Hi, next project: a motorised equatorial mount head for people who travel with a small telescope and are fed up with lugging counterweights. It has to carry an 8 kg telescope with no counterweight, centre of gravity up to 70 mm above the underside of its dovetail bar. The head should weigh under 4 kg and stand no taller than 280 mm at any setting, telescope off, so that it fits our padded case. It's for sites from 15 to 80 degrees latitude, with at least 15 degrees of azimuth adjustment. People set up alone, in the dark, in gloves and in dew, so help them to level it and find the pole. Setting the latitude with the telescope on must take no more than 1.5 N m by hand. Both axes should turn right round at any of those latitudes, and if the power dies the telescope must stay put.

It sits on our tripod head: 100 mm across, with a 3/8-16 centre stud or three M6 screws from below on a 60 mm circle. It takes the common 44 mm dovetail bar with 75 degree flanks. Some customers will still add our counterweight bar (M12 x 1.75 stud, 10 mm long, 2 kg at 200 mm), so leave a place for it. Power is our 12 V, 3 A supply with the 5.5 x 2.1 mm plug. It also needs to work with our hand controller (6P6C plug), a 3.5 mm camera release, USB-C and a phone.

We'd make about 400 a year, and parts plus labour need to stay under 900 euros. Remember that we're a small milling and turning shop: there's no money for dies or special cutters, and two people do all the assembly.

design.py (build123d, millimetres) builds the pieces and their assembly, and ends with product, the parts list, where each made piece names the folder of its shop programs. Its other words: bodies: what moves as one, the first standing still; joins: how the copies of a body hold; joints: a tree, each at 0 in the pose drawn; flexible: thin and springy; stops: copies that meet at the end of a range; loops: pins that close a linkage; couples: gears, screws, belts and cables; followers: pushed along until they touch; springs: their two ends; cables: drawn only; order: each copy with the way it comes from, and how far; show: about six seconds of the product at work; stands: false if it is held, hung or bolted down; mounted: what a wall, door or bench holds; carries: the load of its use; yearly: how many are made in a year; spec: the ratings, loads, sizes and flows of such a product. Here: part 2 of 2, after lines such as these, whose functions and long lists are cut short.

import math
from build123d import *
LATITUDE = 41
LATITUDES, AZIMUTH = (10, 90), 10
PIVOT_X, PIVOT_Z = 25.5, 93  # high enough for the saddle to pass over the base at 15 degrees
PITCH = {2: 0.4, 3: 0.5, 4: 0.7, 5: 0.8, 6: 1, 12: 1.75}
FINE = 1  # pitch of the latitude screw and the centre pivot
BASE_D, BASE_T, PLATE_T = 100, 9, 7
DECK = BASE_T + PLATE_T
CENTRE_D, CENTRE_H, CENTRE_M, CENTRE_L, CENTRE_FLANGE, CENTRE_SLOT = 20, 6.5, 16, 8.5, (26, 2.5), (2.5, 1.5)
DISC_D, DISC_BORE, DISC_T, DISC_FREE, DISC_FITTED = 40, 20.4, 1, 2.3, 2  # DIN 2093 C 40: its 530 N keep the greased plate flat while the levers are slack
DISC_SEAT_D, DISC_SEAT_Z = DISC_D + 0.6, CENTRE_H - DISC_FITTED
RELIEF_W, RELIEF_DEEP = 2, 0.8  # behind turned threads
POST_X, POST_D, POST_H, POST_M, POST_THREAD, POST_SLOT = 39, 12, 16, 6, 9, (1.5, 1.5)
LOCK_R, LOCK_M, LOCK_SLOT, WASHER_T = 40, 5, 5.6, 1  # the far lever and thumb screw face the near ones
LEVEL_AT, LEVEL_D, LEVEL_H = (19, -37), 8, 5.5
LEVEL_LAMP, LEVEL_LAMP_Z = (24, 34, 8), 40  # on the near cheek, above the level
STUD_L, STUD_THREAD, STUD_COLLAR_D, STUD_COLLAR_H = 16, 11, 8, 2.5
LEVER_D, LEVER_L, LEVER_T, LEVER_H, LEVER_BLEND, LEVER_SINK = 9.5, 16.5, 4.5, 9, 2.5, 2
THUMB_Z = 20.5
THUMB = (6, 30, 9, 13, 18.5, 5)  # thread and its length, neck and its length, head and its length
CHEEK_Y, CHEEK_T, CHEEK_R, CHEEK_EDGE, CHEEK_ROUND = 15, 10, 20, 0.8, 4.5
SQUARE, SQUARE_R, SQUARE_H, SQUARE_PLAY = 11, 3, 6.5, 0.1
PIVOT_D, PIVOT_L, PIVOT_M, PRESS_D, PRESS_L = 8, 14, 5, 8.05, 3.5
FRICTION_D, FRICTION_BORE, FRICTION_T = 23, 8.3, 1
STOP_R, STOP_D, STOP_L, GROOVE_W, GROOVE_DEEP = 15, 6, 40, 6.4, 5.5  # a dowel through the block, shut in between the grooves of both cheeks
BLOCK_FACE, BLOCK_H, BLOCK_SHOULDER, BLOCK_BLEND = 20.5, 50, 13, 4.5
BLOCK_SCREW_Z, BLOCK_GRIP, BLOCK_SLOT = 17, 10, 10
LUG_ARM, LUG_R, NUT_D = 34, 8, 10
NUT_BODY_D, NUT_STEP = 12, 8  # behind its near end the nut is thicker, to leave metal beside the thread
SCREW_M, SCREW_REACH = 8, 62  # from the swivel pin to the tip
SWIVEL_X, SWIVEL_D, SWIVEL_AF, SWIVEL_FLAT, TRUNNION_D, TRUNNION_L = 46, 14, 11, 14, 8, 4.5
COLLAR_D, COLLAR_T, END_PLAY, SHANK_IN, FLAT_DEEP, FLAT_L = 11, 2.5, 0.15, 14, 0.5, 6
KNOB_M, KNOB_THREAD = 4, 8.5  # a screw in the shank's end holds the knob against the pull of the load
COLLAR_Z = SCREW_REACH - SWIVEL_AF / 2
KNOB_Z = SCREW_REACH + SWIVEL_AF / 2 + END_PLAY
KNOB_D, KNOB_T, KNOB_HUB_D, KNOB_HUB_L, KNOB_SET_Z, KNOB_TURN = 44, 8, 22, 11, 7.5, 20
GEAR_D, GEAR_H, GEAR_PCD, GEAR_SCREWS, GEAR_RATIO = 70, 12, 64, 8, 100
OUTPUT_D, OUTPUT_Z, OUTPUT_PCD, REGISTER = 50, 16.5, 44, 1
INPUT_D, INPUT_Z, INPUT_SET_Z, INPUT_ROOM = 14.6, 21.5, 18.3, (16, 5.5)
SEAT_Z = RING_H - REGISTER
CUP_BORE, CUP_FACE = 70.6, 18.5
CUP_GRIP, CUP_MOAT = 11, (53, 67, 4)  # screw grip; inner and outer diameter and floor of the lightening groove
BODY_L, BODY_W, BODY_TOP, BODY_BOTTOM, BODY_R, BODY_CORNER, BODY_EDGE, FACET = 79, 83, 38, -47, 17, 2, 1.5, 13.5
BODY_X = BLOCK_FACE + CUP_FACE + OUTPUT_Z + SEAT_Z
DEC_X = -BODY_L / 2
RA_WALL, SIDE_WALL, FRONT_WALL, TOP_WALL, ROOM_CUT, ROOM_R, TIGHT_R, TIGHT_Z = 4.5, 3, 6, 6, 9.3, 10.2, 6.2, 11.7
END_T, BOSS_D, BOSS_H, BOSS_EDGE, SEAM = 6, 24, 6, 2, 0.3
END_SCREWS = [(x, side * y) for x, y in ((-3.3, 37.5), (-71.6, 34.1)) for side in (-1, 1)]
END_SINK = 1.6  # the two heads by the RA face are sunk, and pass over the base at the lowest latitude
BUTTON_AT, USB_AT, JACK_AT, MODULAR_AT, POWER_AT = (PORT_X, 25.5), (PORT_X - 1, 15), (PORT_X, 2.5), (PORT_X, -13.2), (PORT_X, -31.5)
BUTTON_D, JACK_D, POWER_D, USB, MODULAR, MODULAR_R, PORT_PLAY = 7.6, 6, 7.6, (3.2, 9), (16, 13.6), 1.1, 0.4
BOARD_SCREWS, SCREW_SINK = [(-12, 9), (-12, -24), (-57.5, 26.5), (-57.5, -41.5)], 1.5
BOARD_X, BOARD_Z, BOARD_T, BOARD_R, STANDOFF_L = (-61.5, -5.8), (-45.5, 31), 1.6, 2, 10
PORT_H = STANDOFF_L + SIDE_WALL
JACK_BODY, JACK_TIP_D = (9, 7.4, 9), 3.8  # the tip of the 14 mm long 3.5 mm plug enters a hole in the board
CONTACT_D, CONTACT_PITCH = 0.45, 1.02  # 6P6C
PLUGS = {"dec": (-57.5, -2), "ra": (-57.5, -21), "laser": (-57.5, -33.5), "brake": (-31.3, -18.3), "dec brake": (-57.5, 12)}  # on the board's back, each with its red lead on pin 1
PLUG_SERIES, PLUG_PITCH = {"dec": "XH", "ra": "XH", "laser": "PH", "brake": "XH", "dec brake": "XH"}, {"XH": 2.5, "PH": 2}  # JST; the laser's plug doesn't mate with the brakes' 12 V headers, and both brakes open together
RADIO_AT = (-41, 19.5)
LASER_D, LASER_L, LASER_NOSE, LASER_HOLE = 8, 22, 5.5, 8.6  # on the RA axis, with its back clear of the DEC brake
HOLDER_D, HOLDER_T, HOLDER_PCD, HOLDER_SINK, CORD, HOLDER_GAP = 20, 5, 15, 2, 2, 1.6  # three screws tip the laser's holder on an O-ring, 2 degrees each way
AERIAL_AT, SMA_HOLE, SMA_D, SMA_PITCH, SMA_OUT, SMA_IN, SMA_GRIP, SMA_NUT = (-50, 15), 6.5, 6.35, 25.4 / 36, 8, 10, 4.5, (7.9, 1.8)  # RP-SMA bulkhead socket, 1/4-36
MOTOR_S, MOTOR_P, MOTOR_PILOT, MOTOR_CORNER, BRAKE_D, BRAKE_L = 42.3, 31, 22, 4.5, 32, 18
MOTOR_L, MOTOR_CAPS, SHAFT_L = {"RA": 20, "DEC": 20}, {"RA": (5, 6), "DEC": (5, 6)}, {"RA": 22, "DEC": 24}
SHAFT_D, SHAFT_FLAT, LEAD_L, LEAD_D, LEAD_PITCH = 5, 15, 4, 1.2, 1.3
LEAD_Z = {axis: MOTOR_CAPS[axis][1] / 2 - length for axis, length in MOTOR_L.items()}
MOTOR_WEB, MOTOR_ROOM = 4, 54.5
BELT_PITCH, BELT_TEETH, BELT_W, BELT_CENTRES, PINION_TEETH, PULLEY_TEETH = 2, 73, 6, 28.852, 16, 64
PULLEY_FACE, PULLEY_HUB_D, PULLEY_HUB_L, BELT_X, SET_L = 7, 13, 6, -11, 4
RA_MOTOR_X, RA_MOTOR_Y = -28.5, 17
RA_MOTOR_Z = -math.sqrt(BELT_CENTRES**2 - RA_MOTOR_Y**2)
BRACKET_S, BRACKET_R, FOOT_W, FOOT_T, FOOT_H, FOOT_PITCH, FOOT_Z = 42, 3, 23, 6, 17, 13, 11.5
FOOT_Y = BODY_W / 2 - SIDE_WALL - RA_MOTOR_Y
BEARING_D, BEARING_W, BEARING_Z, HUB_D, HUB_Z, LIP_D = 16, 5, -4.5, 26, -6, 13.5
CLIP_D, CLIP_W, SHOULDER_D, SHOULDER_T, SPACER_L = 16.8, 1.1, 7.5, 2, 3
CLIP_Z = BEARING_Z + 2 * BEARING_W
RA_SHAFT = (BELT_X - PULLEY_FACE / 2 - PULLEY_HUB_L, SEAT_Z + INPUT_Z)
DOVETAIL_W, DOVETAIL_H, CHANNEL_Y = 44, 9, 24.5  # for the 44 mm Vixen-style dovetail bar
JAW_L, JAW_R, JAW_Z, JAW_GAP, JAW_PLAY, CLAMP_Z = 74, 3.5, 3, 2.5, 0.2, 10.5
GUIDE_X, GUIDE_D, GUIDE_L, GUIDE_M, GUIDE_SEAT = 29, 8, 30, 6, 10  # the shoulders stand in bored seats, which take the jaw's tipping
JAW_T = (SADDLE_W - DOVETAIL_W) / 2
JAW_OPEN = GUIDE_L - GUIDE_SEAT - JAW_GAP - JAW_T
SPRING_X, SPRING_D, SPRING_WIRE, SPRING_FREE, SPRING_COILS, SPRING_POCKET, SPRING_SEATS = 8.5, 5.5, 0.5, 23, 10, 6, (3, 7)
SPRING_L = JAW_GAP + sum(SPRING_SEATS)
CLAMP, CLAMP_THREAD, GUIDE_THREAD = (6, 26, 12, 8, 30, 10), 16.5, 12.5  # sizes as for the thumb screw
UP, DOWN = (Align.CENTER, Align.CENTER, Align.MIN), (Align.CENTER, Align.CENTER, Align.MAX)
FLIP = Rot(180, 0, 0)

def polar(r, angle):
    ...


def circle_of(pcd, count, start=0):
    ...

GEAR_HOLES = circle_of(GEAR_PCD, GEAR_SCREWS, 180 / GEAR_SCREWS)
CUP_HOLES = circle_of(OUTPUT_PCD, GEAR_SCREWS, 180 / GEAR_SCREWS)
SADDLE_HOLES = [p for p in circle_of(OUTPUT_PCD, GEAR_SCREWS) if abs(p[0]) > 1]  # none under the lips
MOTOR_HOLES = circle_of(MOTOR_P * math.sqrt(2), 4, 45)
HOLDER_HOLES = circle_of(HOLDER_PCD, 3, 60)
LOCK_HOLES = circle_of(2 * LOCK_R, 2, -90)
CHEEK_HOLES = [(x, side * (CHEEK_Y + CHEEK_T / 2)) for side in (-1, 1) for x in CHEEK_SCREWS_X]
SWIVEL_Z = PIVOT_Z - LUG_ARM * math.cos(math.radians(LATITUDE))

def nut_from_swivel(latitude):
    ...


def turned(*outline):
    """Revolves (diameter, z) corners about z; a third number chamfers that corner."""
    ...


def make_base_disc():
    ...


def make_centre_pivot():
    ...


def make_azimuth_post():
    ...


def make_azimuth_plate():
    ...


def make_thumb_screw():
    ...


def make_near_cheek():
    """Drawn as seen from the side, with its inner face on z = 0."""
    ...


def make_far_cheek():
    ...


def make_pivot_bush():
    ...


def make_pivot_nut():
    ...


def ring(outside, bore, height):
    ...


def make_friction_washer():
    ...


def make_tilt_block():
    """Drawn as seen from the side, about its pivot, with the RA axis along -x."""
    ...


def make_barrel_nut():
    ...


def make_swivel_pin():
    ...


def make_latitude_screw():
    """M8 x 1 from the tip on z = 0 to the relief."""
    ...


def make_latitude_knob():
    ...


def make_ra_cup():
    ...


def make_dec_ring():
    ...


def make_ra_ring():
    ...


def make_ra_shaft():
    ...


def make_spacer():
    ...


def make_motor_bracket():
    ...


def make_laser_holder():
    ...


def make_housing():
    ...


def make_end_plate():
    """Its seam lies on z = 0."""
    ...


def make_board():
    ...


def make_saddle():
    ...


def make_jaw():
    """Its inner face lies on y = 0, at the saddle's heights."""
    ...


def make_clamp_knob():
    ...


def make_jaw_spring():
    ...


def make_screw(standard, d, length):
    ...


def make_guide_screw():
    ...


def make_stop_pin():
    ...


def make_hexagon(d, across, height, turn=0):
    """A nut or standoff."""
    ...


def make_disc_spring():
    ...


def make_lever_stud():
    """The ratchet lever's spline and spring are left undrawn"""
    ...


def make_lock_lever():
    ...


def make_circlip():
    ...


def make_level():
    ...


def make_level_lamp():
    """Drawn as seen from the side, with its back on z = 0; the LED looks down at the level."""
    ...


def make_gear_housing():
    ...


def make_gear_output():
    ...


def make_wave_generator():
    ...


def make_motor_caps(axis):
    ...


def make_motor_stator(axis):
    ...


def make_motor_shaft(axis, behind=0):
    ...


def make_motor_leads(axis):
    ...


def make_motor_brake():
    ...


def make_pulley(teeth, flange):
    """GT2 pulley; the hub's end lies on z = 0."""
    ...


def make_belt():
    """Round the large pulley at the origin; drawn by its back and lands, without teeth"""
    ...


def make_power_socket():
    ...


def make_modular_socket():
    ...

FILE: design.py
def make_modular_contacts():
    with BuildPart() as contacts:
        with BuildSketch(Plane.XZ):
            Polygon((-4.5, PORT_H - 1), (-4.5, PORT_H - 3), (-2.5, 2), (-2.5 + CONTACT_D, 2), (-4.5 + CONTACT_D, PORT_H - 3), (-4.5 + CONTACT_D, PORT_H - 1), align=None)
        contact = extrude(amount=CONTACT_D / 2, both=True, mode=Mode.PRIVATE)
        with GridLocations(0, CONTACT_PITCH, 1, 6):
            add(contact)
    return contacts.part

def make_usb_socket():
    with BuildPart() as jack:
        with BuildSketch():
            SlotOverall(USB[1], USB[0], rotation=90)
        extrude(amount=PORT_H)
        with BuildSketch(Plane.XY.offset(PORT_H - 7)):
            SlotOverall(8.34, 2.56, rotation=90)
            Rectangle(0.7, 6.7, mode=Mode.SUBTRACT)
        extrude(amount=PORT_H, mode=Mode.SUBTRACT)
    return jack.part


def make_shutter_jack():
    with BuildPart() as jack:
        Box(*JACK_BODY, align=UP)
        Hole(3.6 / 2)
        turned((3.6, 0), (JACK_D, 0), (JACK_D, PORT_H, 0.3), (3.6, PORT_H, 0.3))
    return jack.part


def make_button_body():
    with BuildPart() as body:
        Box(6, 6, 3.5, align=UP)
        with Locations((0, 0, 3.5)):
            Hole(1.8, 1.5)
    return body.part


def make_button_cap():
    with BuildPart() as cap:
        turned((0, 2.5), (3.5, 2.5), (3.5, 8), (BUTTON_D, 8), (BUTTON_D, PORT_H - 1, 0.3), (0, PORT_H - 1))
        with Locations((0, 0, PORT_H - 1)):
            Box(2, 6, 0.6, align=UP)
    return cap.part


def make_laser():
    with BuildPart() as laser:
        turned((0, 0), (LASER_D, 0), (LASER_D, LASER_L, 0.3), (3, LASER_L), (3, LASER_L - 1), (0, LASER_L - 1))
    return laser.part


def make_laser_ring():
    with BuildPart() as seal:
        Torus((LASER_D + CORD) / 2, CORD / 2)
    return seal.part


def make_aerial_socket():
    with BuildPart() as jack:
        turned((0, -SMA_IN), (3, -SMA_IN), (3, -SIDE_WALL), (SMA_D, -SIDE_WALL), (SMA_D, SMA_OUT, 0.4), (0, SMA_OUT))
        with BuildSketch(Plane.XY.offset(-SIDE_WALL)):
            RegularPolygon(SMA_NUT[0] / 2, 6, major_radius=False)
        extrude(amount=-2)
    return jack.part


def make_aerial():
    with BuildPart() as aerial:
        turned((0, 0), (SMA_D, 0), (SMA_D, -SMA_GRIP), (9, -SMA_GRIP), (9, 6), (7, 22, 1.5), (0, 22))
    return aerial.part


# ---------------------------------------------------------------- places
SIDE = Rot(90, 0, 0)  # lays a side view upright, its z toward the viewer
TILT = Pos(PIVOT_X, 0, PIVOT_Z) * Rot(0, LATITUDE, 0)
CUP = TILT * Pos(-BLOCK_FACE, 0, 0) * Rot(0, -90, 0)
HEAD = TILT * Pos(-BODY_X, 0, 0)
RA, DEC = HEAD * Rot(0, 90, 0), HEAD * Pos(DEC_X, 0, BODY_TOP)
RA_GEAR, DEC_GEAR = RA * Pos(0, 0, SEAT_Z), DEC * Pos(0, 0, SEAT_Z)
RA_MOTOR = HEAD * Pos(RA_MOTOR_X, RA_MOTOR_Y, RA_MOTOR_Z) * Rot(0, 90, 0)
DEC_MOTOR = DEC * Pos(0, 0, SEAT_Z - MOTOR_WEB) * Rot(0, 0, -90)
PULLEY = RA * Pos(0, 0, RA_SHAFT[0])
PINION = RA_MOTOR * Pos(0, 0, BELT_X - RA_MOTOR_X - PULLEY_FACE / 2 - 1 - PULLEY_HUB_L)
DEC_INPUT = DEC_GEAR * Rot(0, 0, -90)
HUBS = [(RA_GEAR, INPUT_SET_Z), (DEC_INPUT, INPUT_SET_Z), (PULLEY, PULLEY_HUB_L / 2), (PINION, PULLEY_HUB_L / 2)]  # place and height of the set screws
BRAKE = RA_MOTOR * Pos(0, 0, -MOTOR_L["RA"] - BRAKE_L)
DEC_BRAKE = DEC_MOTOR * Pos(0, 0, -MOTOR_L["DEC"] - BRAKE_L)
BELT = RA * Pos(0, 0, BELT_X) * Rot(0, 0, math.degrees(math.atan2(RA_MOTOR_Y, -RA_MOTOR_Z)))
BOARD = HEAD * Pos(0, PORT_H + BOARD_T - BODY_W / 2, 0) * SIDE
POLE = HEAD * Pos(FRONT_WALL - BODY_L, 0, 0) * Rot(0, -90, 0)  # on the inside of the front wall, looking at the pole
LASER, HOLDER = POLE * Pos(0, 0, LASER_NOSE - LASER_L), POLE * Pos(0, 0, -HOLDER_GAP - HOLDER_T)
AERIAL = HEAD * Pos(AERIAL_AT[0], BODY_W / 2, AERIAL_AT[1]) * Rot(-90, 0, 0)
SADDLE = DEC_GEAR * Pos(0, 0, OUTPUT_Z - REGISTER)
NOTCH = SADDLE * Pos(0, DOVETAIL_W / 2 - JAW_GAP, CLAMP_Z) * Rot(-90, 0, 0)
SWIVEL, NUT = Pos(SWIVEL_X, 0, SWIVEL_Z), TILT * Pos(0, 0, -LUG_ARM) * Rot(0, -LATITUDE, 0)
SCREW = SWIVEL * Pos(-SCREW_REACH, 0, 0) * Rot(0, 90, 0) * Rot(0, 0, -90 - KNOB_TURN)
KNOB = SCREW * Pos(0, 0, KNOB_Z)

PIVOTS = [Pos(PIVOT_X, side * (CHEEK_Y + CHEEK_T - SQUARE_H), PIVOT_Z) * Rot(-90 * side, 0, 0) for side in (-1, 1)]
THUMBS = [Pos(POST_X, side * (POST_D / 2 + THUMB[1]), THUMB_Z) * Rot(-90 * side, 0, 0) for side in (-1, 1)]
LOCKS = [Pos(*p, DECK + WASHER_T) * Rot(0, 0, 180 * k) for k, p in enumerate(LOCK_HOLES)]


def on_board(at):
    return BOARD * Pos(*at, BOARD_T)


def point(place, *at):
    return list((place * Pos(*at or (0, 0, 0))).position)


def way(place, *along):
    return list(Vector(point(place, *along or (0, 0, 1))) - place.position)


def copies(name, first, last=None):
    return [f"{name}-{k}" for k in (range(first, last + 1) if last else range(1, first + 1))]


def put(names, place=Location(), along=(0, 0, 1), travel=40):
    return {"put": [names] if isinstance(names, str) else names, "from": way(place, *along), "travel": travel}


def set_screws(hub):
    return [put(f"{name} set screw-{hub}", HUBS[hub - 1][0], along, 6) for name, along in (("Drive", (0, 1, 0)), ("Second", (1, 0, 0)))]


def joint(name, kind, on, moves, place, **more):
    return {"name": name, "type": kind, "on": on, "moves": moves, "at": point(place), "axis": way(place), **more}


def thread(male, d, start, end, pitch=None):
    return {"male": male, "d": d, "pitch": pitch or PITCH[d], "from": list(start), "to": list(end)}


def set_threads(bore, outside, z):
    return [thread(False, 3, (*polar(bore / 2, angle), z), (*polar(outside / 2, angle), z)) for angle in (0, 90)]


def made(folder, material, finish, *threads):
    return {"folder": folder, "material": material, "finish": finish, **({"threads": list(threads)} if threads else {})}


def bought(name, material, finish, grams, *threads):
    return {"bought": name, "material": material, "finish": finish, "grams": grams, **({"threads": list(threads)} if threads else {})}


def lead_end(motor, axis, k):
    return motor, (k * LEAD_PITCH, -MOTOR_S / 2 - LEAD_L, LEAD_Z[axis]), (0, -1, 0)


def plug_pin(plug, k):
    return BOARD, (PLUGS[plug][0], PLUGS[plug][1] + k * PLUG_PITCH[PLUG_SERIES[plug]], 0), (0, 0, 1)


def wire(finish, d, *through):
    return {"d": d, "finish": finish, "through": [["head", point(place, *at), way(place, *along)] for place, at, along in through]}


if __name__ == "__main__":
    washer, set_screw = ring(10, 5.3, WASHER_T), make_screw("ISO4026", 3, SET_L)
    gear_screw, output_screw, board_screw = make_screw("ISO4762", 3, 25), make_screw("ISO4762", 3, 16), make_screw("ISO7045", 2, 5)
    assembly = Compound(children=[
        Location() * make_base_disc(),  # Base disc-1
        Pos(0, 0, BASE_T) * make_centre_pivot(),  # Centre pivot-1
        Pos(POST_X, 0, BASE_T) * make_azimuth_post(),  # Azimuth post-1
        Pos(POST_X, 0, 0.2) * FLIP * make_screw("ISO10642", POST_M, 16),  # Post screw-1
        Pos(0, 0, BASE_T) * make_azimuth_plate(),  # Azimuth plate-1
        Pos(0, 0, BASE_T + DISC_SEAT_Z) * make_disc_spring(),  # Disc spring-1

        Pos(*LEVEL_AT, DECK - LEVEL_H) * make_level(),  # Bubble level-1
        Pos(LEVEL_AT[0], -CHEEK_Y - CHEEK_T, LEVEL_LAMP_Z) * SIDE * make_level_lamp(),  # Level lamp-1
        *[place * Pos(0, 0, -WASHER_T) * washer for place in LOCKS],  # Lever washer
        *[place * make_lever_stud() for place in LOCKS],  # Lever stud
        *[place * Pos(0, 0, STUD_COLLAR_H) * make_lock_lever() for place in LOCKS],  # Lock lever
        *[place * Pos(0, 0, STUD_COLLAR_H + LEVER_H - LEVER_SINK) * make_screw("ISO7045", 3, 6) for place in LOCKS],  # Lever screw
        *[place * make_thumb_screw() for place in THUMBS],  # Thumb screw
        Pos(0, -CHEEK_Y, 0) * SIDE * make_near_cheek(),  # Near cheek-1
        Pos(0, CHEEK_Y, 0) * SIDE * make_far_cheek(),  # Far cheek-1
        *[Pos(*p, BASE_T + 0.2) * FLIP * make_screw("ISO10642", 5, 16) for p in CHEEK_HOLES],  # Cheek screw
        TILT * Pos(-STOP_R, STOP_L / 2, 0) * SIDE * make_stop_pin(),  # Stop pin-1
        PIVOTS[0] * make_pivot_bush(),  # Pivot bush-1
        PIVOTS[1] * make_pivot_nut(),  # Pivot nut-1
        PIVOTS[0] * Pos(0, 0, SQUARE_H - PIVOT_M) * make_screw("ISO4762", PIVOT_M, 35),  # Pivot screw-1
        *[place * Pos(0, 0, SQUARE_H - CHEEK_T - FRICTION_T) * make_friction_washer() for place in PIVOTS],  # Friction washer
        TILT * SIDE * make_tilt_block(),  # Tilt block-1
        NUT * SIDE * make_barrel_nut(),  # Barrel nut-1
        SWIVEL * SIDE * make_swivel_pin(),  # Swivel pin-1
        SCREW * make_latitude_screw(),  # Latitude screw-1
        KNOB * make_latitude_knob(),  # Latitude knob-1
        *[KNOB * Rot(0, 0, angle) * Pos(SCREW_M / 2 - FLAT_DEEP + 8, 0, KNOB_SET_Z) * Rot(0, 90, 0) * make_screw("ISO4026", 4, 8) for angle in (0, 90)],  # Knob set screw
        KNOB * Pos(0, 0, KNOB_HUB_L + KNOB_T - 0.2) * make_screw("ISO10642", KNOB_M, 12),  # Knob screw-1
        CUP * make_ra_cup(),  # RA cup-1
        *[CUP * Pos(side * BLOCK_SCREW_Z, 0, -BLOCK_GRIP) * FLIP * make_screw("ISO4762", 6, 20) for side in (-1, 1)],  # Block screw
        *[CUP * Pos(*p, CUP_FACE - CUP_GRIP) * FLIP * output_screw for p in CUP_HOLES],  # Cup screw
        HEAD * make_housing(),  # Housing-1
        HEAD * Pos(0, 0, BODY_BOTTOM) * make_end_plate(),  # End plate-1
        *[HEAD * Pos(*p, BODY_BOTTOM - END_T + END_SINK * (p in END_SCREWS[:2])) * FLIP * make_screw("ISO7380", 3, 12) for p in END_SCREWS],  # End screw
        RA * make_ra_ring(),  # RA ring-1
        DEC * make_dec_ring(),  # DEC ring-1
        *[place * make_gear_housing() for place in (RA_GEAR, DEC_GEAR)],  # Gear housing
        *[place * make_gear_output() for place in (RA_GEAR * Rot(0, 0, 180 / GEAR_SCREWS), DEC_GEAR)],  # Gear output
        *[place * make_wave_generator() for place in (RA_GEAR, DEC_INPUT)],  # Wave generator
        *[place * Pos(*p, GEAR_H) * gear_screw for place in (RA_GEAR, DEC_GEAR) for p in GEAR_HOLES],  # Gear screw
        RA * make_ra_shaft(),  # RA shaft-1
        *[RA * Pos(0, 0, BEARING_Z + k * BEARING_W) * ring(BEARING_D, 8.7, BEARING_W) for k in (0, 1)],  # Bearing outer ring
        *[RA * Pos(0, 0, BEARING_Z + k * BEARING_W) * ring(8.5, SHAFT_D, BEARING_W) for k in (0, 1)],  # Bearing inner ring
        RA * Pos(0, 0, CLIP_Z) * make_circlip(),  # Circlip-1
        RA * Pos(0, 0, BEARING_Z - SPACER_L) * make_spacer(),  # Spacer-1
        PULLEY * make_pulley(PULLEY_TEETH, 0),  # RA pulley-1
        PINION * make_pulley(PINION_TEETH, 1),  # Motor pulley-1
        BELT * make_belt(),  # Belt-1
        *[place * Pos(0, SHAFT_D / 2 - FLAT_DEEP + SET_L, z) * Rot(-90, 0, 0) * set_screw for place, z in HUBS],  # Drive set screw
        *[place * Pos(SHAFT_D / 2 + SET_L, 0, z) * Rot(0, 90, 0) * set_screw for place, z in HUBS],  # Second set screw
        RA_MOTOR * make_motor_caps("RA"),  # RA motor caps-1
        RA_MOTOR * make_motor_stator("RA"),  # RA motor stator-1
        RA_MOTOR * make_motor_shaft("RA", BRAKE_L),  # RA motor shaft-1
        RA_MOTOR * make_motor_leads("RA"),  # RA motor leads-1
        BRAKE * make_motor_brake(),  # RA motor brake-1
        DEC_MOTOR * make_motor_caps("DEC"),  # DEC motor caps-1
        DEC_MOTOR * make_motor_stator("DEC"),  # DEC motor stator-1
        DEC_MOTOR * make_motor_shaft("DEC", BRAKE_L),  # DEC motor shaft-1
        DEC_MOTOR * make_motor_leads("DEC"),  # DEC motor leads-1
        DEC_BRAKE * make_motor_brake(),  # DEC motor brake-1
        *[RA_MOTOR * Pos(*p, MOTOR_WEB) * make_screw("ISO4762", 3, 8) for p in MOTOR_HOLES],  # RA motor screw
        *[DEC_MOTOR * Pos(*p, MOTOR_WEB) * make_screw("ISO10642", 3, 8) for p in MOTOR_HOLES],  # DEC motor screw
        RA_MOTOR * make_motor_bracket(),  # Motor bracket-1
        *[RA_MOTOR * Pos(side * FOOT_PITCH / 2, FOOT_Y + SIDE_WALL, FOOT_Z) * Rot(-90, 0, 0) * ring(12, 4.3, WASHER_T) for side in (-1, 1)],  # Bracket washer
        *[RA_MOTOR * Pos(side * FOOT_PITCH / 2, FOOT_Y + SIDE_WALL + WASHER_T, FOOT_Z) * Rot(-90, 0, 0) * make_screw("ISO7380", 4, 10) for side in (-1, 1)],  # Bracket screw
        BOARD * make_board(),  # Controller board-1
        *[on_board(p) * make_hexagon(2, 4, STANDOFF_L, 30) for p in BOARD_SCREWS],  # Standoff
        *[BOARD * Pos(*p) * FLIP * board_screw for p in BOARD_SCREWS],  # Board screw
        *[on_board(p) * Pos(0, 0, PORT_H - SCREW_SINK) * board_screw for p in BOARD_SCREWS],  # Side screw
        on_board(POWER_AT) * make_power_socket(),  # Power socket-1
        on_board(MODULAR_AT) * make_modular_socket(),  # Modular socket-1
        on_board(MODULAR_AT) * make_modular_contacts(),  # Modular contacts-1
        on_board(USB_AT) * make_usb_socket(),  # USB socket-1
        on_board(JACK_AT) * make_shutter_jack(),  # Shutter jack-1
        on_board(BUTTON_AT) * make_button_body(),  # Button body-1
        on_board(BUTTON_AT) * make_button_cap(),  # Button cap-1
        LASER * make_laser(),  # Laser-1
        HOLDER * make_laser_holder(),  # Laser holder-1
        HOLDER * Pos(LASER_D / 2 + SET_L, 0, HOLDER_T / 2) * Rot(0, 90, 0) * set_screw,  # Laser set screw-1
        POLE * Pos(0, 0, -HOLDER_GAP / 2) * make_laser_ring(),  # Laser O-ring-1
        *[POLE * Pos(*p, FRONT_WALL - HOLDER_SINK) * make_screw("ISO7045", 2, 10) for p in HOLDER_HOLES],  # Aiming screw
        AERIAL * make_aerial_socket(),  # Aerial socket-1
        AERIAL * make_hexagon(SMA_D, *SMA_NUT),  # Aerial nut-1
        AERIAL * Pos(0, 0, SMA_OUT) * make_aerial(),  # Aerial-1
        SADDLE * make_saddle(),  # Saddle-1
        *[SADDLE * Pos(*p, REGISTER + CUP_GRIP) * output_screw for p in SADDLE_HOLES],  # Saddle screw
        SADDLE * Pos(0, DOVETAIL_W / 2, 0) * make_jaw(),  # Jaw-1
        *[NOTCH * Pos(side * GUIDE_X, 0, -GUIDE_SEAT) * make_guide_screw() for side in (-1, 1)],  # Guide screw
        *[NOTCH * Pos(side * SPRING_X, 0, -SPRING_SEATS[0]) * make_jaw_spring() for side in (-1, 1)],  # Jaw spring
        NOTCH * Pos(0, 0, JAW_GAP + JAW_T) * make_clamp_knob(),  # Clamp knob-1
    ])

ALUMINIUM, STAINLESS, BRASS, STEEL = "aluminium 6061-T6", "stainless steel 303", "brass C360", "free-cutting steel 11SMnPb30"
SILVER = "#c9cccb aluminium"
GEAR = "strain wave reducer, high-torque flat unit 14, 100 to 1, 10 N m rated, 14 N m average, 36 N m peak, crossed roller output, Oldham input hub with bore 5"
MOTOR = {axis: f"stepper motor NEMA 17, 42 x 20, D shaft 5 x {length}, 0.14 N m, 1 A, with spring-applied brake {BRAKE_D} x {BRAKE_L}, 0.1 N m, 12 V 4 W, loose leads"
         for axis, length in SHAFT_L.items()}
LEVER = f"ratchet clamp lever, lift to reset, stud M{LOCK_M} x {STUD_L}, red aluminium wing"
MODULAR_SOCKET = "upright modular socket 6P6C for boards, 13 high, two pegs"
BUTTON = "tactile push switch 6 x 6, through-hole, with round cap, 1.6 N, 12 V 50 mA"
TRAVEL = [nut_from_swivel(latitude).length - nut_from_swivel(LATITUDE).length for latitude in LATITUDES]
SWING = sorted(math.degrees(math.atan(nut.Y / nut.X)) for nut in map(nut_from_swivel, LATITUDES))
BACK_OFF = 360 * (POST_X * math.sin(math.radians(AZIMUTH)) + 1) / PITCH[THUMB[0]]
RA_RATIO = GEAR_RATIO * PULLEY_TEETH // PINION_TEETH
LEAD_FINISHES = ("red plastic", "blue plastic", "green plastic", "black plastic")

product = {
    "name": "Strain wave equatorial telescope mount",
    "yearly": 400,
    "pieces": {
        "Base disc": made("base_disc", ALUMINIUM, SILVER, thread(False, CENTRE_M, (0, 0, BASE_T), (0, 0, 0), FINE), *[thread(False, LOCK_M, (*p, BASE_T), (*p, 0)) for p in LOCK_HOLES]),
        "Centre pivot": made("centre_pivot", STAINLESS, "stainless steel", thread(True, CENTRE_M, (0, 0, -CENTRE_L), (0, 0, -RELIEF_W), FINE)),
        "Azimuth post": made("azimuth_post", STAINLESS, "stainless steel"),
        "Azimuth plate": made("azimuth_plate", ALUMINIUM, SILVER),
        "Thumb screw": made("thumb_screw", STAINLESS, "stainless steel", thread(True, THUMB[0], (0, 0, -THUMB[1]), (0, 0, -RELIEF_W))),
        **{f"{name} cheek": made(f"{name.lower()}_cheek", ALUMINIUM, SILVER, thread(False, THUMB[0], (POST_X, THUMB_Z, 0), (POST_X, THUMB_Z, side * CHEEK_T))) for name, side in (("Near", 1), ("Far", -1))},
        "Pivot bush": made("pivot_bush", STEEL, "blackened steel"),
        "Pivot nut": made("pivot_nut", STEEL, "blackened steel", thread(False, PIVOT_M, (0, 0, -PIVOT_L), (0, 0, SQUARE_H))),
        "Friction washer": made("friction_washer", "acetal (POM)", "black plastic"),
        "Tilt block": made("tilt_block", ALUMINIUM, SILVER),

        "Barrel nut": made("barrel_nut", BRASS, "brass", thread(False, SCREW_M, (-NUT_BODY_D / 2, 0, 0), (NUT_BODY_D / 2, 0, 0), FINE)),
        "Swivel pin": made("swivel_pin", BRASS, "brass"),
        "Latitude screw": made("latitude_screw", STAINLESS, "grey steel", thread(True, SCREW_M, (0, 0, 0), (0, 0, COLLAR_Z - COLLAR_T - RELIEF_W), FINE)),
        "Latitude knob": made("latitude_knob", ALUMINIUM, "#a81e28 aluminium"),
        "RA cup": made("ra_cup", ALUMINIUM, SILVER),
        "Housing": made("housing", ALUMINIUM, SILVER),
        "End plate": made("end_plate", ALUMINIUM, SILVER),
        "RA ring": made("ra_ring", ALUMINIUM, SILVER),
        "DEC ring": made("dec_ring", ALUMINIUM, SILVER),
        "RA shaft": made("ra_shaft", STAINLESS, "stainless steel"),
        "Spacer": made("spacer", STAINLESS, "stainless steel"),
        "Motor bracket": made("motor_bracket", ALUMINIUM, "aluminium"),
        "Laser holder": made("laser_holder", ALUMINIUM, "aluminium"),
        "Controller board": made("controller_board", "FR4", "green plastic"),
        "Saddle": made("saddle", ALUMINIUM, SILVER, thread(False, CLAMP[0], (0, DOVETAIL_W / 2 - JAW_GAP, CLAMP_Z), (0, DOVETAIL_W / 2 - JAW_GAP - CLAMP_THREAD, CLAMP_Z))),
        "Jaw": made("jaw", ALUMINIUM, SILVER),
        "Jaw spring": made("jaw_spring", "stainless steel 304", "stainless steel"),
        "Clamp knob": made("clamp_knob", STAINLESS, "stainless steel", thread(True, CLAMP[0], (0, 0, -CLAMP[1]), (0, 0, -RELIEF_W))),
        **{name: {"bought": size, "finish": "stainless steel"} for name, size in {
            "Lever washer": "ISO7089 M5", "Knob screw": "ISO10642 M4x12", "Cheek screw": "ISO10642 M5x16", "Post screw": "ISO10642 M6x16", "End screw": "ISO7380 M3x12",
            "Bracket screw": "ISO7380 M4x10", "Aiming screw": "ISO7045 M2x10", "Board screw": "ISO7045 M2x5", "Side screw": "ISO7045 M2x5",
            "Bearing outer ring": "BEARING 625", "Bearing inner ring": "BEARING 625"}.items()},
        **{name: {"bought": size, "finish": "blackened steel"} for name, size in {
            "Pivot screw": "ISO4762 M5x35", "Knob set screw": "ISO4026 M4x8", "Block screw": "ISO4762 M6x20", "Cup screw": "ISO4762 M3x16", "Saddle screw": "ISO4762 M3x16",
            "Gear screw": "ISO4762 M3x25", "Drive set screw": "ISO4026 M3x4", "Second set screw": "ISO4026 M3x4", "Laser set screw": "ISO4026 M3x4",
            "RA motor screw": "ISO4762 M3x8", "DEC motor screw": "ISO10642 M3x8"}.items()},
        "Guide screw": bought("shoulder screw 8 x 30, M6, ISO 7379, 12.9", "alloy steel 12.9", "blackened steel", 19, thread(True, GUIDE_M, (0, 0, -2.6), (0, 0, -11))),
        "Bracket washer": bought("large washer ISO7093 M4, 12 x 1, stainless", "stainless steel 304", "stainless steel", 0.8),
        "Disc spring": bought(f"disc spring DIN 2093 C {DISC_D} x {DISC_BORE} x {DISC_T}, free height {DISC_FREE}, stainless", "stainless spring steel 301", "stainless steel", 7.3),
        "Lever stud": bought(LEVER, STAINLESS, "stainless steel", 4.5, thread(True, LOCK_M, (0, 0, -STUD_L), (0, 0, STUD_THREAD - STUD_L))),
        "Lock lever": bought(LEVER, ALUMINIUM, "#e03a1c aluminium", 2.4),
        "Lever screw": bought(LEVER, STAINLESS, "stainless steel", 0.7),

        "Standoff": bought("hexagon standoff M2 x 10, female-female, 4 across flats, brass", "brass", "brass", 1, *[thread(False, 2, (0, 0, z), (0, 0, STANDOFF_L / 2)) for z in (0, STANDOFF_L)]),
        "Circlip": {**bought("bore circlip DIN 472 16 x 1, groove 16.8 x 1.1", "spring steel", "blackened spring steel", 0.6), "flexible": True},
        "Stop pin": bought("hardened dowel pin 6 m6 x 40, steel, ISO 8734", "hardened steel, 60 HRC", "ground steel", 8.9),
        "Bubble level": bought("bull's eye spirit level 8 x 5.5", "acrylic", "#9cc46a plastic", 0.3),
        "Level lamp": bought("red LED lamp 24 x 34 x 8 with push switch and CR2032 cell, adhesive back", "ABS", "black plastic", 9),
        "Gear housing": bought(GEAR, "bearing steel", "blackened steel", 200),
        "Gear output": bought(GEAR, "bearing steel", "blackened steel", 180, *[thread(False, 3, (*p, OUTPUT_Z), (*p, OUTPUT_Z - 6)) for p in circle_of(OUTPUT_PCD, GEAR_SCREWS)]),
        "Wave generator": bought(GEAR, "alloy steel", "bright steel", 22, *set_threads(SHAFT_D, INPUT_D, INPUT_SET_Z)),
        **{f"{axis} motor {part}": piece for axis, caps, stator in (("RA", 34, 84), ("DEC", 34, 84)) for part, piece in {
            "caps": bought(MOTOR[axis], "die-cast aluminium", "aluminium", caps, *[thread(False, 3, (*p, 0), (*p, -4.5)) for p in MOTOR_HOLES]),
            "stator": bought(MOTOR[axis], "laminated steel", "black paint", stator), "shaft": bought(MOTOR[axis], STAINLESS, "ground steel", 8),
            "leads": bought(MOTOR[axis], "copper wire in pvc", "red plastic", 0.2)}.items()},
        **{f"{axis} motor brake": bought(MOTOR[axis], "steel", "zinc steel", 65) for axis in MOTOR},
        **{name: bought(f"timing pulley GT2, {teeth} teeth, 6 mm belt, bore 5", "aluminium 6061", "aluminium", grams, *set_threads(SHAFT_D, PULLEY_HUB_D, PULLEY_HUB_L / 2))
           for name, teeth, grams in (("RA pulley", PULLEY_TEETH, 25), ("Motor pulley", PINION_TEETH, 3.3))},
        "Belt": {**bought(f"timing belt round-tooth 2 mm, 6 wide, endless, {BELT_TEETH * BELT_PITCH} long, {BELT_TEETH} teeth", "rubber", "black rubber", 1.1), "flexible": True},
        "Power socket": bought("upright DC barrel socket 5.5 x 2.1 for boards, 24 V 5 A", "brass", "nickel", 2),
        "Modular socket": bought(MODULAR_SOCKET, "PBT-GF30", "black plastic", 2.4),
        "Modular contacts": bought(MODULAR_SOCKET, "phosphor bronze", "gold", 0.1),
        "USB socket": bought("upright USB-C socket for boards, 16 surface-mount pins, two pegs, 13 high", "stainless steel", "#30343a steel", 1),
        "Shutter jack": bought("upright jack socket 3.5 mm for boards, open at the bottom", "PBT-GF30", "black plastic", 1),
        "Button body": bought(BUTTON, "PA6", "black plastic", 0.4),
        "Button cap": bought(BUTTON, "ABS", "black plastic", 0.3),
        "Laser": bought("green laser module 520 nm 5 mW, 8 x 22, with driver, 3 to 5 V 120 mA", "brass", "brass", 5),
        "Laser O-ring": {"bought": f"ORING {LASER_D}x{CORD}", "material": "rubber EPDM", "finish": "black rubber"},
        "Aerial socket": bought("RP-SMA bulkhead socket 1/4-36 on a coaxial lead with U.FL plug", "brass", "brass", 3, thread(True, SMA_D, (0, 0, SMA_OUT), (0, 0, -SIDE_WALL), SMA_PITCH)),
        "Aerial nut": bought("thin panel nut 1/4-36, hexagon 7.9, 1.8 thick, brass", "brass", "nickel", 0.4, thread(False, SMA_D, (0, 0, 0), (0, 0, SMA_NUT[1]), SMA_PITCH)),
        "Aerial": bought("stub aerial 2.4 GHz with RP-SMA plug", "TPU", "black plastic", 4, thread(False, SMA_D, (0, 0, -SMA_GRIP), (0, 0, 0), SMA_PITCH)),
    },
    "bodies": {
        "base": ["Base disc-1"],
        **{f"lever {k}": [f"Lever stud-{k}", f"Lever screw-{k}", f"Lever washer-{k}"] for k in (1, 2)},  # the washer stays on the plate as the lever turns
        **{f"wing {k}": [f"Lock lever-{k}"] for k in (1, 2)},
        "fork": ["Azimuth plate-1", "Disc spring-1", "Bubble level-1", "Level lamp-1", "Near cheek-1", "Far cheek-1", *copies("Cheek screw", 6), "Pivot bush-1", "Pivot nut-1", *copies("Friction washer", 2)],
        **{f"thumb screw {k}": [f"Thumb screw-{k}"] for k in (1, 2)},
        "pivot screw": ["Pivot screw-1"],
        "swivel": ["Swivel pin-1"],
        "knob": ["Latitude screw-1", "Latitude knob-1", "Knob screw-1", *copies("Knob set screw", 2)],
        "nut": ["Barrel nut-1"],
        "tilt": ["Tilt block-1", "Stop pin-1", "RA cup-1", *copies("Block screw", 2), *copies("Cup screw", 8), "Gear output-1"],
        "head": ["Housing-1", "End plate-1", *copies("End screw", 4), "RA ring-1", "DEC ring-1", *copies("Gear housing", 2), *copies("Gear screw", 16), *copies("Bearing outer ring", 2), "Circlip-1",
                 "Belt-1",  # it runs round its pulleys
                 *[f"{axis} motor {part}-1" for part in ("caps", "stator", "leads", "brake") for axis in MOTOR], *copies("RA motor screw", 4), *copies("DEC motor screw", 4), "Motor bracket-1",
                 *copies("Bracket washer", 2), *copies("Bracket screw", 2), "Controller board-1", *copies("Standoff", 4), *copies("Board screw", 4), *copies("Side screw", 4),
                 "Power socket-1", "Modular socket-1", "Modular contacts-1", "USB socket-1", "Shutter jack-1", "Button body-1", "Aerial socket-1", "Aerial nut-1", "Aerial-1",
                 "Laser-1", "Laser holder-1", "Laser set screw-1", "Laser O-ring-1", *copies("Aiming screw", 3)],
        "button": ["Button cap-1"],
        "ra rotor": ["RA motor shaft-1", "Motor pulley-1", "Drive set screw-4", "Second set screw-4"],
        "ra input": ["RA shaft-1", "Wave generator-1", "RA pulley-1", "Spacer-1", *copies("Bearing inner ring", 2), *[f"{name} set screw-{k}" for name in ("Drive", "Second") for k in (1, 3)]],
        "dec rotor": ["DEC motor shaft-1", "Wave generator-2", "Drive set screw-2", "Second set screw-2"],
        "saddle": ["Saddle-1", "Gear output-2", *copies("Saddle screw", 6), *copies("Guide screw", 2), *copies("Jaw spring", 2)],
        "jaw": ["Jaw-1"],
        "clamp knob": ["Clamp knob-1"],
    },
    # All set screws, the guide screws, the knob screw, the post screw and the centre pivot go in with thread lock
    "joins": [["Bubble level-1", "Azimuth plate-1", "glue"], ["Level lamp-1", "Near cheek-1", "glue"], ["Pivot nut-1", "Far cheek-1", "press"],
              *[[f"{name}-1", "Controller board-1", "solder"] for name in ("Power socket", "Modular socket", "USB socket", "Shutter jack", "Button body")]],  # their pins and pegs are left undrawn
    "joints": [
        *[joint(f"lever {k}", "screw", "base", f"lever {k}", LOCKS[k - 1], pitch=PITCH[LOCK_M], range=[0, 240]) for k in (1, 2)],  # one stroke, until the wing nears its cheek
        # Lifted off its spline, the wing swings back on the stud for the next stroke, or to where a finger reaches it
        *[joint(f"wing {k}", "hinge", f"lever {k}", f"wing {k}", LOCKS[k - 1], range=[0, 240], holds_by=[f"Lock lever-{k}", f"Lever stud-{k}"]) for k in (1, 2)],
        # In use one thumb screw is backed off and the other, screwed in past 0, pushes the fork round against the post
        joint("azimuth", "hinge", "base", "fork", Location(), range=[-AZIMUTH, AZIMUTH], holds_by=["Lever washer-1", "Azimuth plate-1"],
              after={"lever 1": 90, "lever 2": 90, "thumb screw 1": BACK_OFF, "thumb screw 2": BACK_OFF}),
        # Turned beyond these ranges, the thumb screws, the pivot screw and the clamp knob come out
        *[joint(f"thumb screw {k}", "screw", "fork", f"thumb screw {k}", THUMBS[k - 1], pitch=PITCH[THUMB[0]], range=[0, BACK_OFF]) for k in (1, 2)],
        joint("pivot screw", "screw", "fork", "pivot screw", PIVOTS[0], pitch=PITCH[PIVOT_M], range=[0, 90]),
        joint("latitude", "hinge", "fork", "tilt", TILT * Rot(-90, 0, 0), range=[latitude - LATITUDE for latitude in LATITUDES], after={"pivot screw": 90}),
        joint("swivel", "hinge", "fork", "swivel", SWIVEL * SIDE, range=SWING, after={"pivot screw": 90}),
        joint("knob", "hinge", "swivel", "knob", KNOB, range=[360 * mm / FINE for mm in TRAVEL], after={"pivot screw": 90}),
        joint("nut", "slide", "swivel", "nut", NUT * Rot(0, -90, 0), range=TRAVEL),  # it rides on the latitude screw, which the swivel pin carries
        # Without current the brakes hold both axes; the telescope is balanced about DEC by sliding its bar
        # Below 15 degrees of latitude the controller, which reads RA from its tilt sensor, keeps the saddle off the base
        joint("ra", "hinge", "tilt", "head", RA),
        joint("ra input", "hinge", "head", "ra input", RA),
        joint("ra motor", "hinge", "head", "ra rotor", RA_MOTOR, holds_by=["RA motor brake-1", "RA motor shaft-1"]),
        joint("dec", "hinge", "head", "saddle", DEC),
        joint("dec motor", "hinge", "head", "dec rotor", DEC, holds_by=["DEC motor brake-1", "DEC motor shaft-1"]),
        joint("button", "slide", "head", "button", on_board(BUTTON_AT), range=[-0.25, 0]),
        joint("clamp", "screw", "saddle", "clamp knob", NOTCH, pitch=PITCH[CLAMP[0]], range=[360 * mm / PITCH[CLAMP[0]] for mm in (-JAW_GAP, JAW_OPEN)]),
        joint("jaw", "slide", "saddle", "jaw", NOTCH, range=[-JAW_GAP, JAW_OPEN]),
    ],
    "stops": [*[{"joint": "azimuth", "at": side * AZIMUTH, "between": ["Azimuth plate-1", "Lever stud-1"]} for side in (-1, 1)],
              *[{"joint": "latitude", "at": latitude - LATITUDE, "between": ["Stop pin-1", "Near cheek-1"]} for latitude in LATITUDES],
              {"joint": "jaw", "at": -JAW_GAP, "between": ["Jaw-1", "Saddle-1"]}, {"joint": "jaw", "at": JAW_OPEN, "between": ["Jaw-1", "Guide screw-1"]}],
    "loops": [{"between": ["nut", "tilt"], "at": point(NUT), "axis": [0, 1, 0]}],
    "couples": [{"follows": "nut", "drive": "knob", "ratio": FINE / 360, "between": ["Barrel nut-1", "Latitude screw-1"]},
                {"follows": "ra input", "drive": "ra motor", "ratio": PINION_TEETH / PULLEY_TEETH, "between": ["RA pulley-1", "Motor pulley-1"], "belt": "Belt-1"},
                {"follows": "ra", "drive": "ra input", "ratio": 1 / GEAR_RATIO, "between": ["Gear housing-1", "Wave generator-1"]},
                {"follows": "dec", "drive": "dec motor", "ratio": -1 / GEAR_RATIO, "between": ["Gear output-2", "Wave generator-2"]}],
    "followers": [{"joint": "jaw", "between": ["Jaw-1", "Clamp knob-1"], "toward": 1}],
    "springs": [{"copy": f"Jaw spring-{k}", "from": ["saddle", point(NOTCH, x, 0, -SPRING_SEATS[0])], "to": ["jaw", point(NOTCH, x, 0, SPRING_L - SPRING_SEATS[0])]} for k, x in ((1, -SPRING_X), (2, SPRING_X))],
    "cables": [  # at the board each lead ends in a plug
        *[wire(finish, LEAD_D, lead_end(RA_MOTOR, "RA", k - 1.5), plug_pin("ra", k - 1.5)) for k, finish in enumerate(LEAD_FINISHES)],
        *[wire(finish, LEAD_D, lead_end(DEC_MOTOR, "DEC", k - 1.5), (POLE, (HOLDER_D / 2 + 2 + k * LEAD_PITCH, -HOLDER_D / 2, -2 * HOLDER_T), (0, -1, 0)), plug_pin("dec", k - 1.5))
          for k, finish in enumerate(LEAD_FINISHES)],  # down between the DEC motor and the aerial's lead
        *[wire(finish, 0.8, (LASER, (k - 0.5, 0, 0), (0, 0, -1)), plug_pin("laser", k - 0.5)) for k, finish in enumerate(LEAD_FINISHES[::3])],
        *[wire(finish, 0.8, (place, (0, -BRAKE_D / 2, BRAKE_L / 2 + k), (0, -1, 0)), plug_pin(plug, k - 0.5))
          for place, plug in ((BRAKE, "brake"), (DEC_BRAKE, "dec brake")) for k, finish in enumerate(LEAD_FINISHES[::3])],
        wire("grey plastic", 1.1, (AERIAL, (0, 0, -SMA_IN), (0, 0, -1)), (BOARD, (BOARD_X[0] - 10, RADIO_AT[1], -BODY_W / 2), (0, 0, 1)), (BOARD, (BOARD_X[0] - 3, RADIO_AT[1], BOARD_T), (0, 0, 1)), (on_board(RADIO_AT), (-7, 6, 0), (0, 0, -1))),
    ],
    "order": [
        {"put": ["Base disc-1"]}, put("Azimuth post-1"), put("Post screw-1", FLIP),
        {"group": "board", "steps": [{"put": ["Controller board-1"]}, put(["Power socket-1", "USB socket-1", "Shutter jack-1"], BOARD), put(["Modular socket-1", "Modular contacts-1"], BOARD),
                                     put(["Button body-1", "Button cap-1"], BOARD), put(copies("Standoff", 4), BOARD), put(copies("Board screw", 4), BOARD * FLIP)]},
        {"group": "ra drive", "steps": [{"put": ["RA ring-1"]}, *[put([f"Bearing outer ring-{k}", f"Bearing inner ring-{k}"], RA) for k in (1, 2)], put("Circlip-1", RA), put("RA shaft-1", RA),
                                        put("Spacer-1", RA * FLIP), put("RA pulley-1", RA * FLIP), *set_screws(3),
                                        put(["Gear housing-1", "Gear output-1", "Wave generator-1"], RA), *set_screws(1)]},
        {"group": "ra motor", "steps": [{"put": [f"RA motor {part}-1" for part in ("caps", "stator", "shaft", "leads", "brake")]}, put("Motor bracket-1", RA), put(copies("RA motor screw", 4), RA),
                                        put("Motor pulley-1", RA), *set_screws(4), {"put": ["Belt-1"], "path": [way(BELT, 6, 0, 0), way(BELT, 0, 0, 20)]}]},
        {"group": "dec drive", "steps": [{"put": [f"DEC motor {part}-1" for part in ("caps", "stator", "shaft", "leads", "brake")]}, put("DEC ring-1", DEC), put(copies("DEC motor screw", 4), DEC),
                                         put(["Gear housing-2", "Gear output-2", "Wave generator-2"], DEC), *set_screws(2)]},
        {"group": "laser", "steps": [{"put": ["Laser holder-1"]}, put("Laser-1", POLE), put("Laser set screw-1", POLE, (1, 0, 0), 10), put("Laser O-ring-1", POLE, travel=10)]},
        {"group": "plate", "steps": [{"put": ["Azimuth plate-1"]}, put("Disc spring-1"), put("Centre pivot-1")]},
        {"group": "head", "steps": [
            {"put": ["Housing-1"]}, put("@laser", RA, travel=90), put(copies("Aiming screw", 3), POLE),
            {"put": ["Aerial socket-1"], "path": [way(HEAD, 0, -PORT_H, 0), way(HEAD, 0, 0, -90)]}, put("Aerial nut-1", AERIAL), put("Aerial-1", AERIAL),
            {"put": ["@ra motor"], "path": [way(HEAD, 0, -SIDE_WALL, 0), way(HEAD, 0, 0, -75)]}, put(copies("Bracket washer", 2), AERIAL), put(copies("Bracket screw", 2), AERIAL),
            put("@ra drive", RA), put(copies("Gear screw", 8), RA),  # its flangeless pulley slides into the slack belt, which is then tightened
            put("@dec drive", DEC), put(copies("Gear screw", 9, 16), DEC),
            {"put": ["@board"], "path": [way(HEAD, 0, SIDE_WALL + 0.3, 0), way(HEAD, -2.5, 0, 0), way(HEAD, 0, 0, -90)]},  # last, with its leads plugged in outside
            put(copies("Side screw", 4), BOARD), put("End plate-1", HEAD * FLIP), put(copies("End screw", 4), HEAD * FLIP),
            put("RA cup-1", RA), put(copies("Cup screw", 8), RA), put("Tilt block-1", RA), put(copies("Block screw", 2), RA, travel=60),
            put("Stop pin-1", PIVOTS[1]), put("Barrel nut-1", PIVOTS[1]), put("Latitude screw-1", KNOB, travel=60), put("Swivel pin-1", KNOB), put("Latitude knob-1", KNOB),
            put("Knob screw-1", KNOB), put("Knob set screw-1", KNOB, (1, 0, 0)), put("Knob set screw-2", KNOB, (0, 1, 0)),
            *[put(f"Friction washer-{k}", PIVOTS[k - 1]) for k in (1, 2)],
            {"group": "far cheek", "steps": [{"put": ["Far cheek-1"]}, put("Pivot nut-1", PIVOTS[1])]},
            put("@far cheek", PIVOTS[1]), put("Near cheek-1", SIDE), put("Pivot bush-1", SIDE), put("Pivot screw-1", SIDE),
            put("@plate", FLIP), put(copies("Cheek screw", 6), FLIP), put("Bubble level-1", travel=10), put("Level lamp-1", SIDE)]},
        put("@head"), put(copies("Lever washer", 2), travel=10), *[put([f"Lever stud-{k}", f"Lock lever-{k}", f"Lever screw-{k}"], travel=20) for k in (1, 2)],
        *[put(f"Thumb screw-{k}", THUMBS[k - 1]) for k in (1, 2)],
        put("Saddle-1", DEC), put(copies("Saddle screw", 6), DEC), put(copies("Jaw spring", 2), NOTCH), put("Jaw-1", NOTCH), put(copies("Guide screw", 2), NOTCH), put("Clamp knob-1", NOTCH),
    ],
    "show": [{"move": {"pivot screw": 90}, "seconds": 0.3}, {"move": {"knob": 3600}, "seconds": 1.2}, {"move": {"knob": 0}, "seconds": 1}, {"move": {"pivot screw": 0}, "seconds": 0.3},
             {"move": {"ra motor": -90 * RA_RATIO, "dec motor": -90 * GEAR_RATIO}, "seconds": 1.8}, {"move": {"ra motor": 45 * RA_RATIO, "dec motor": -200 * GEAR_RATIO}, "seconds": 2}],
    "carries": [{"on": ["Saddle-1"], "newtons": 80}],
    "stands": False,
    "mounted": ["Base disc-1"],

    "spec": {"volts": 12, "watts": 36, "grams": 3420, "size": [None, None, 268], "use": "outdoor",
             "mates": [["Centre pivot-1", "3/8-16"], ["Base disc-1", "PCD 60"], ["End plate-1", "M12"]],
             "work": [{"drive": "knob", "by": "hand", "out": "latitude", "travel": LATITUDES[1] - LATITUDES[0], "newtons": 12000},
                      {"drive": "clamp", "by": "finger", "out": "jaw", "travel": JAW_GAP + JAW_OPEN, "newtons": 400},
                      {"drive": "ra motor", "by": "motor", "out": "ra", "travel": 360 / RA_RATIO, "newtons": 12000, "rated": 140},
                      {"drive": "dec motor", "by": "motor", "out": "dec", "travel": 360 / GEAR_RATIO, "newtons": 3900, "rated": 140}]},
}
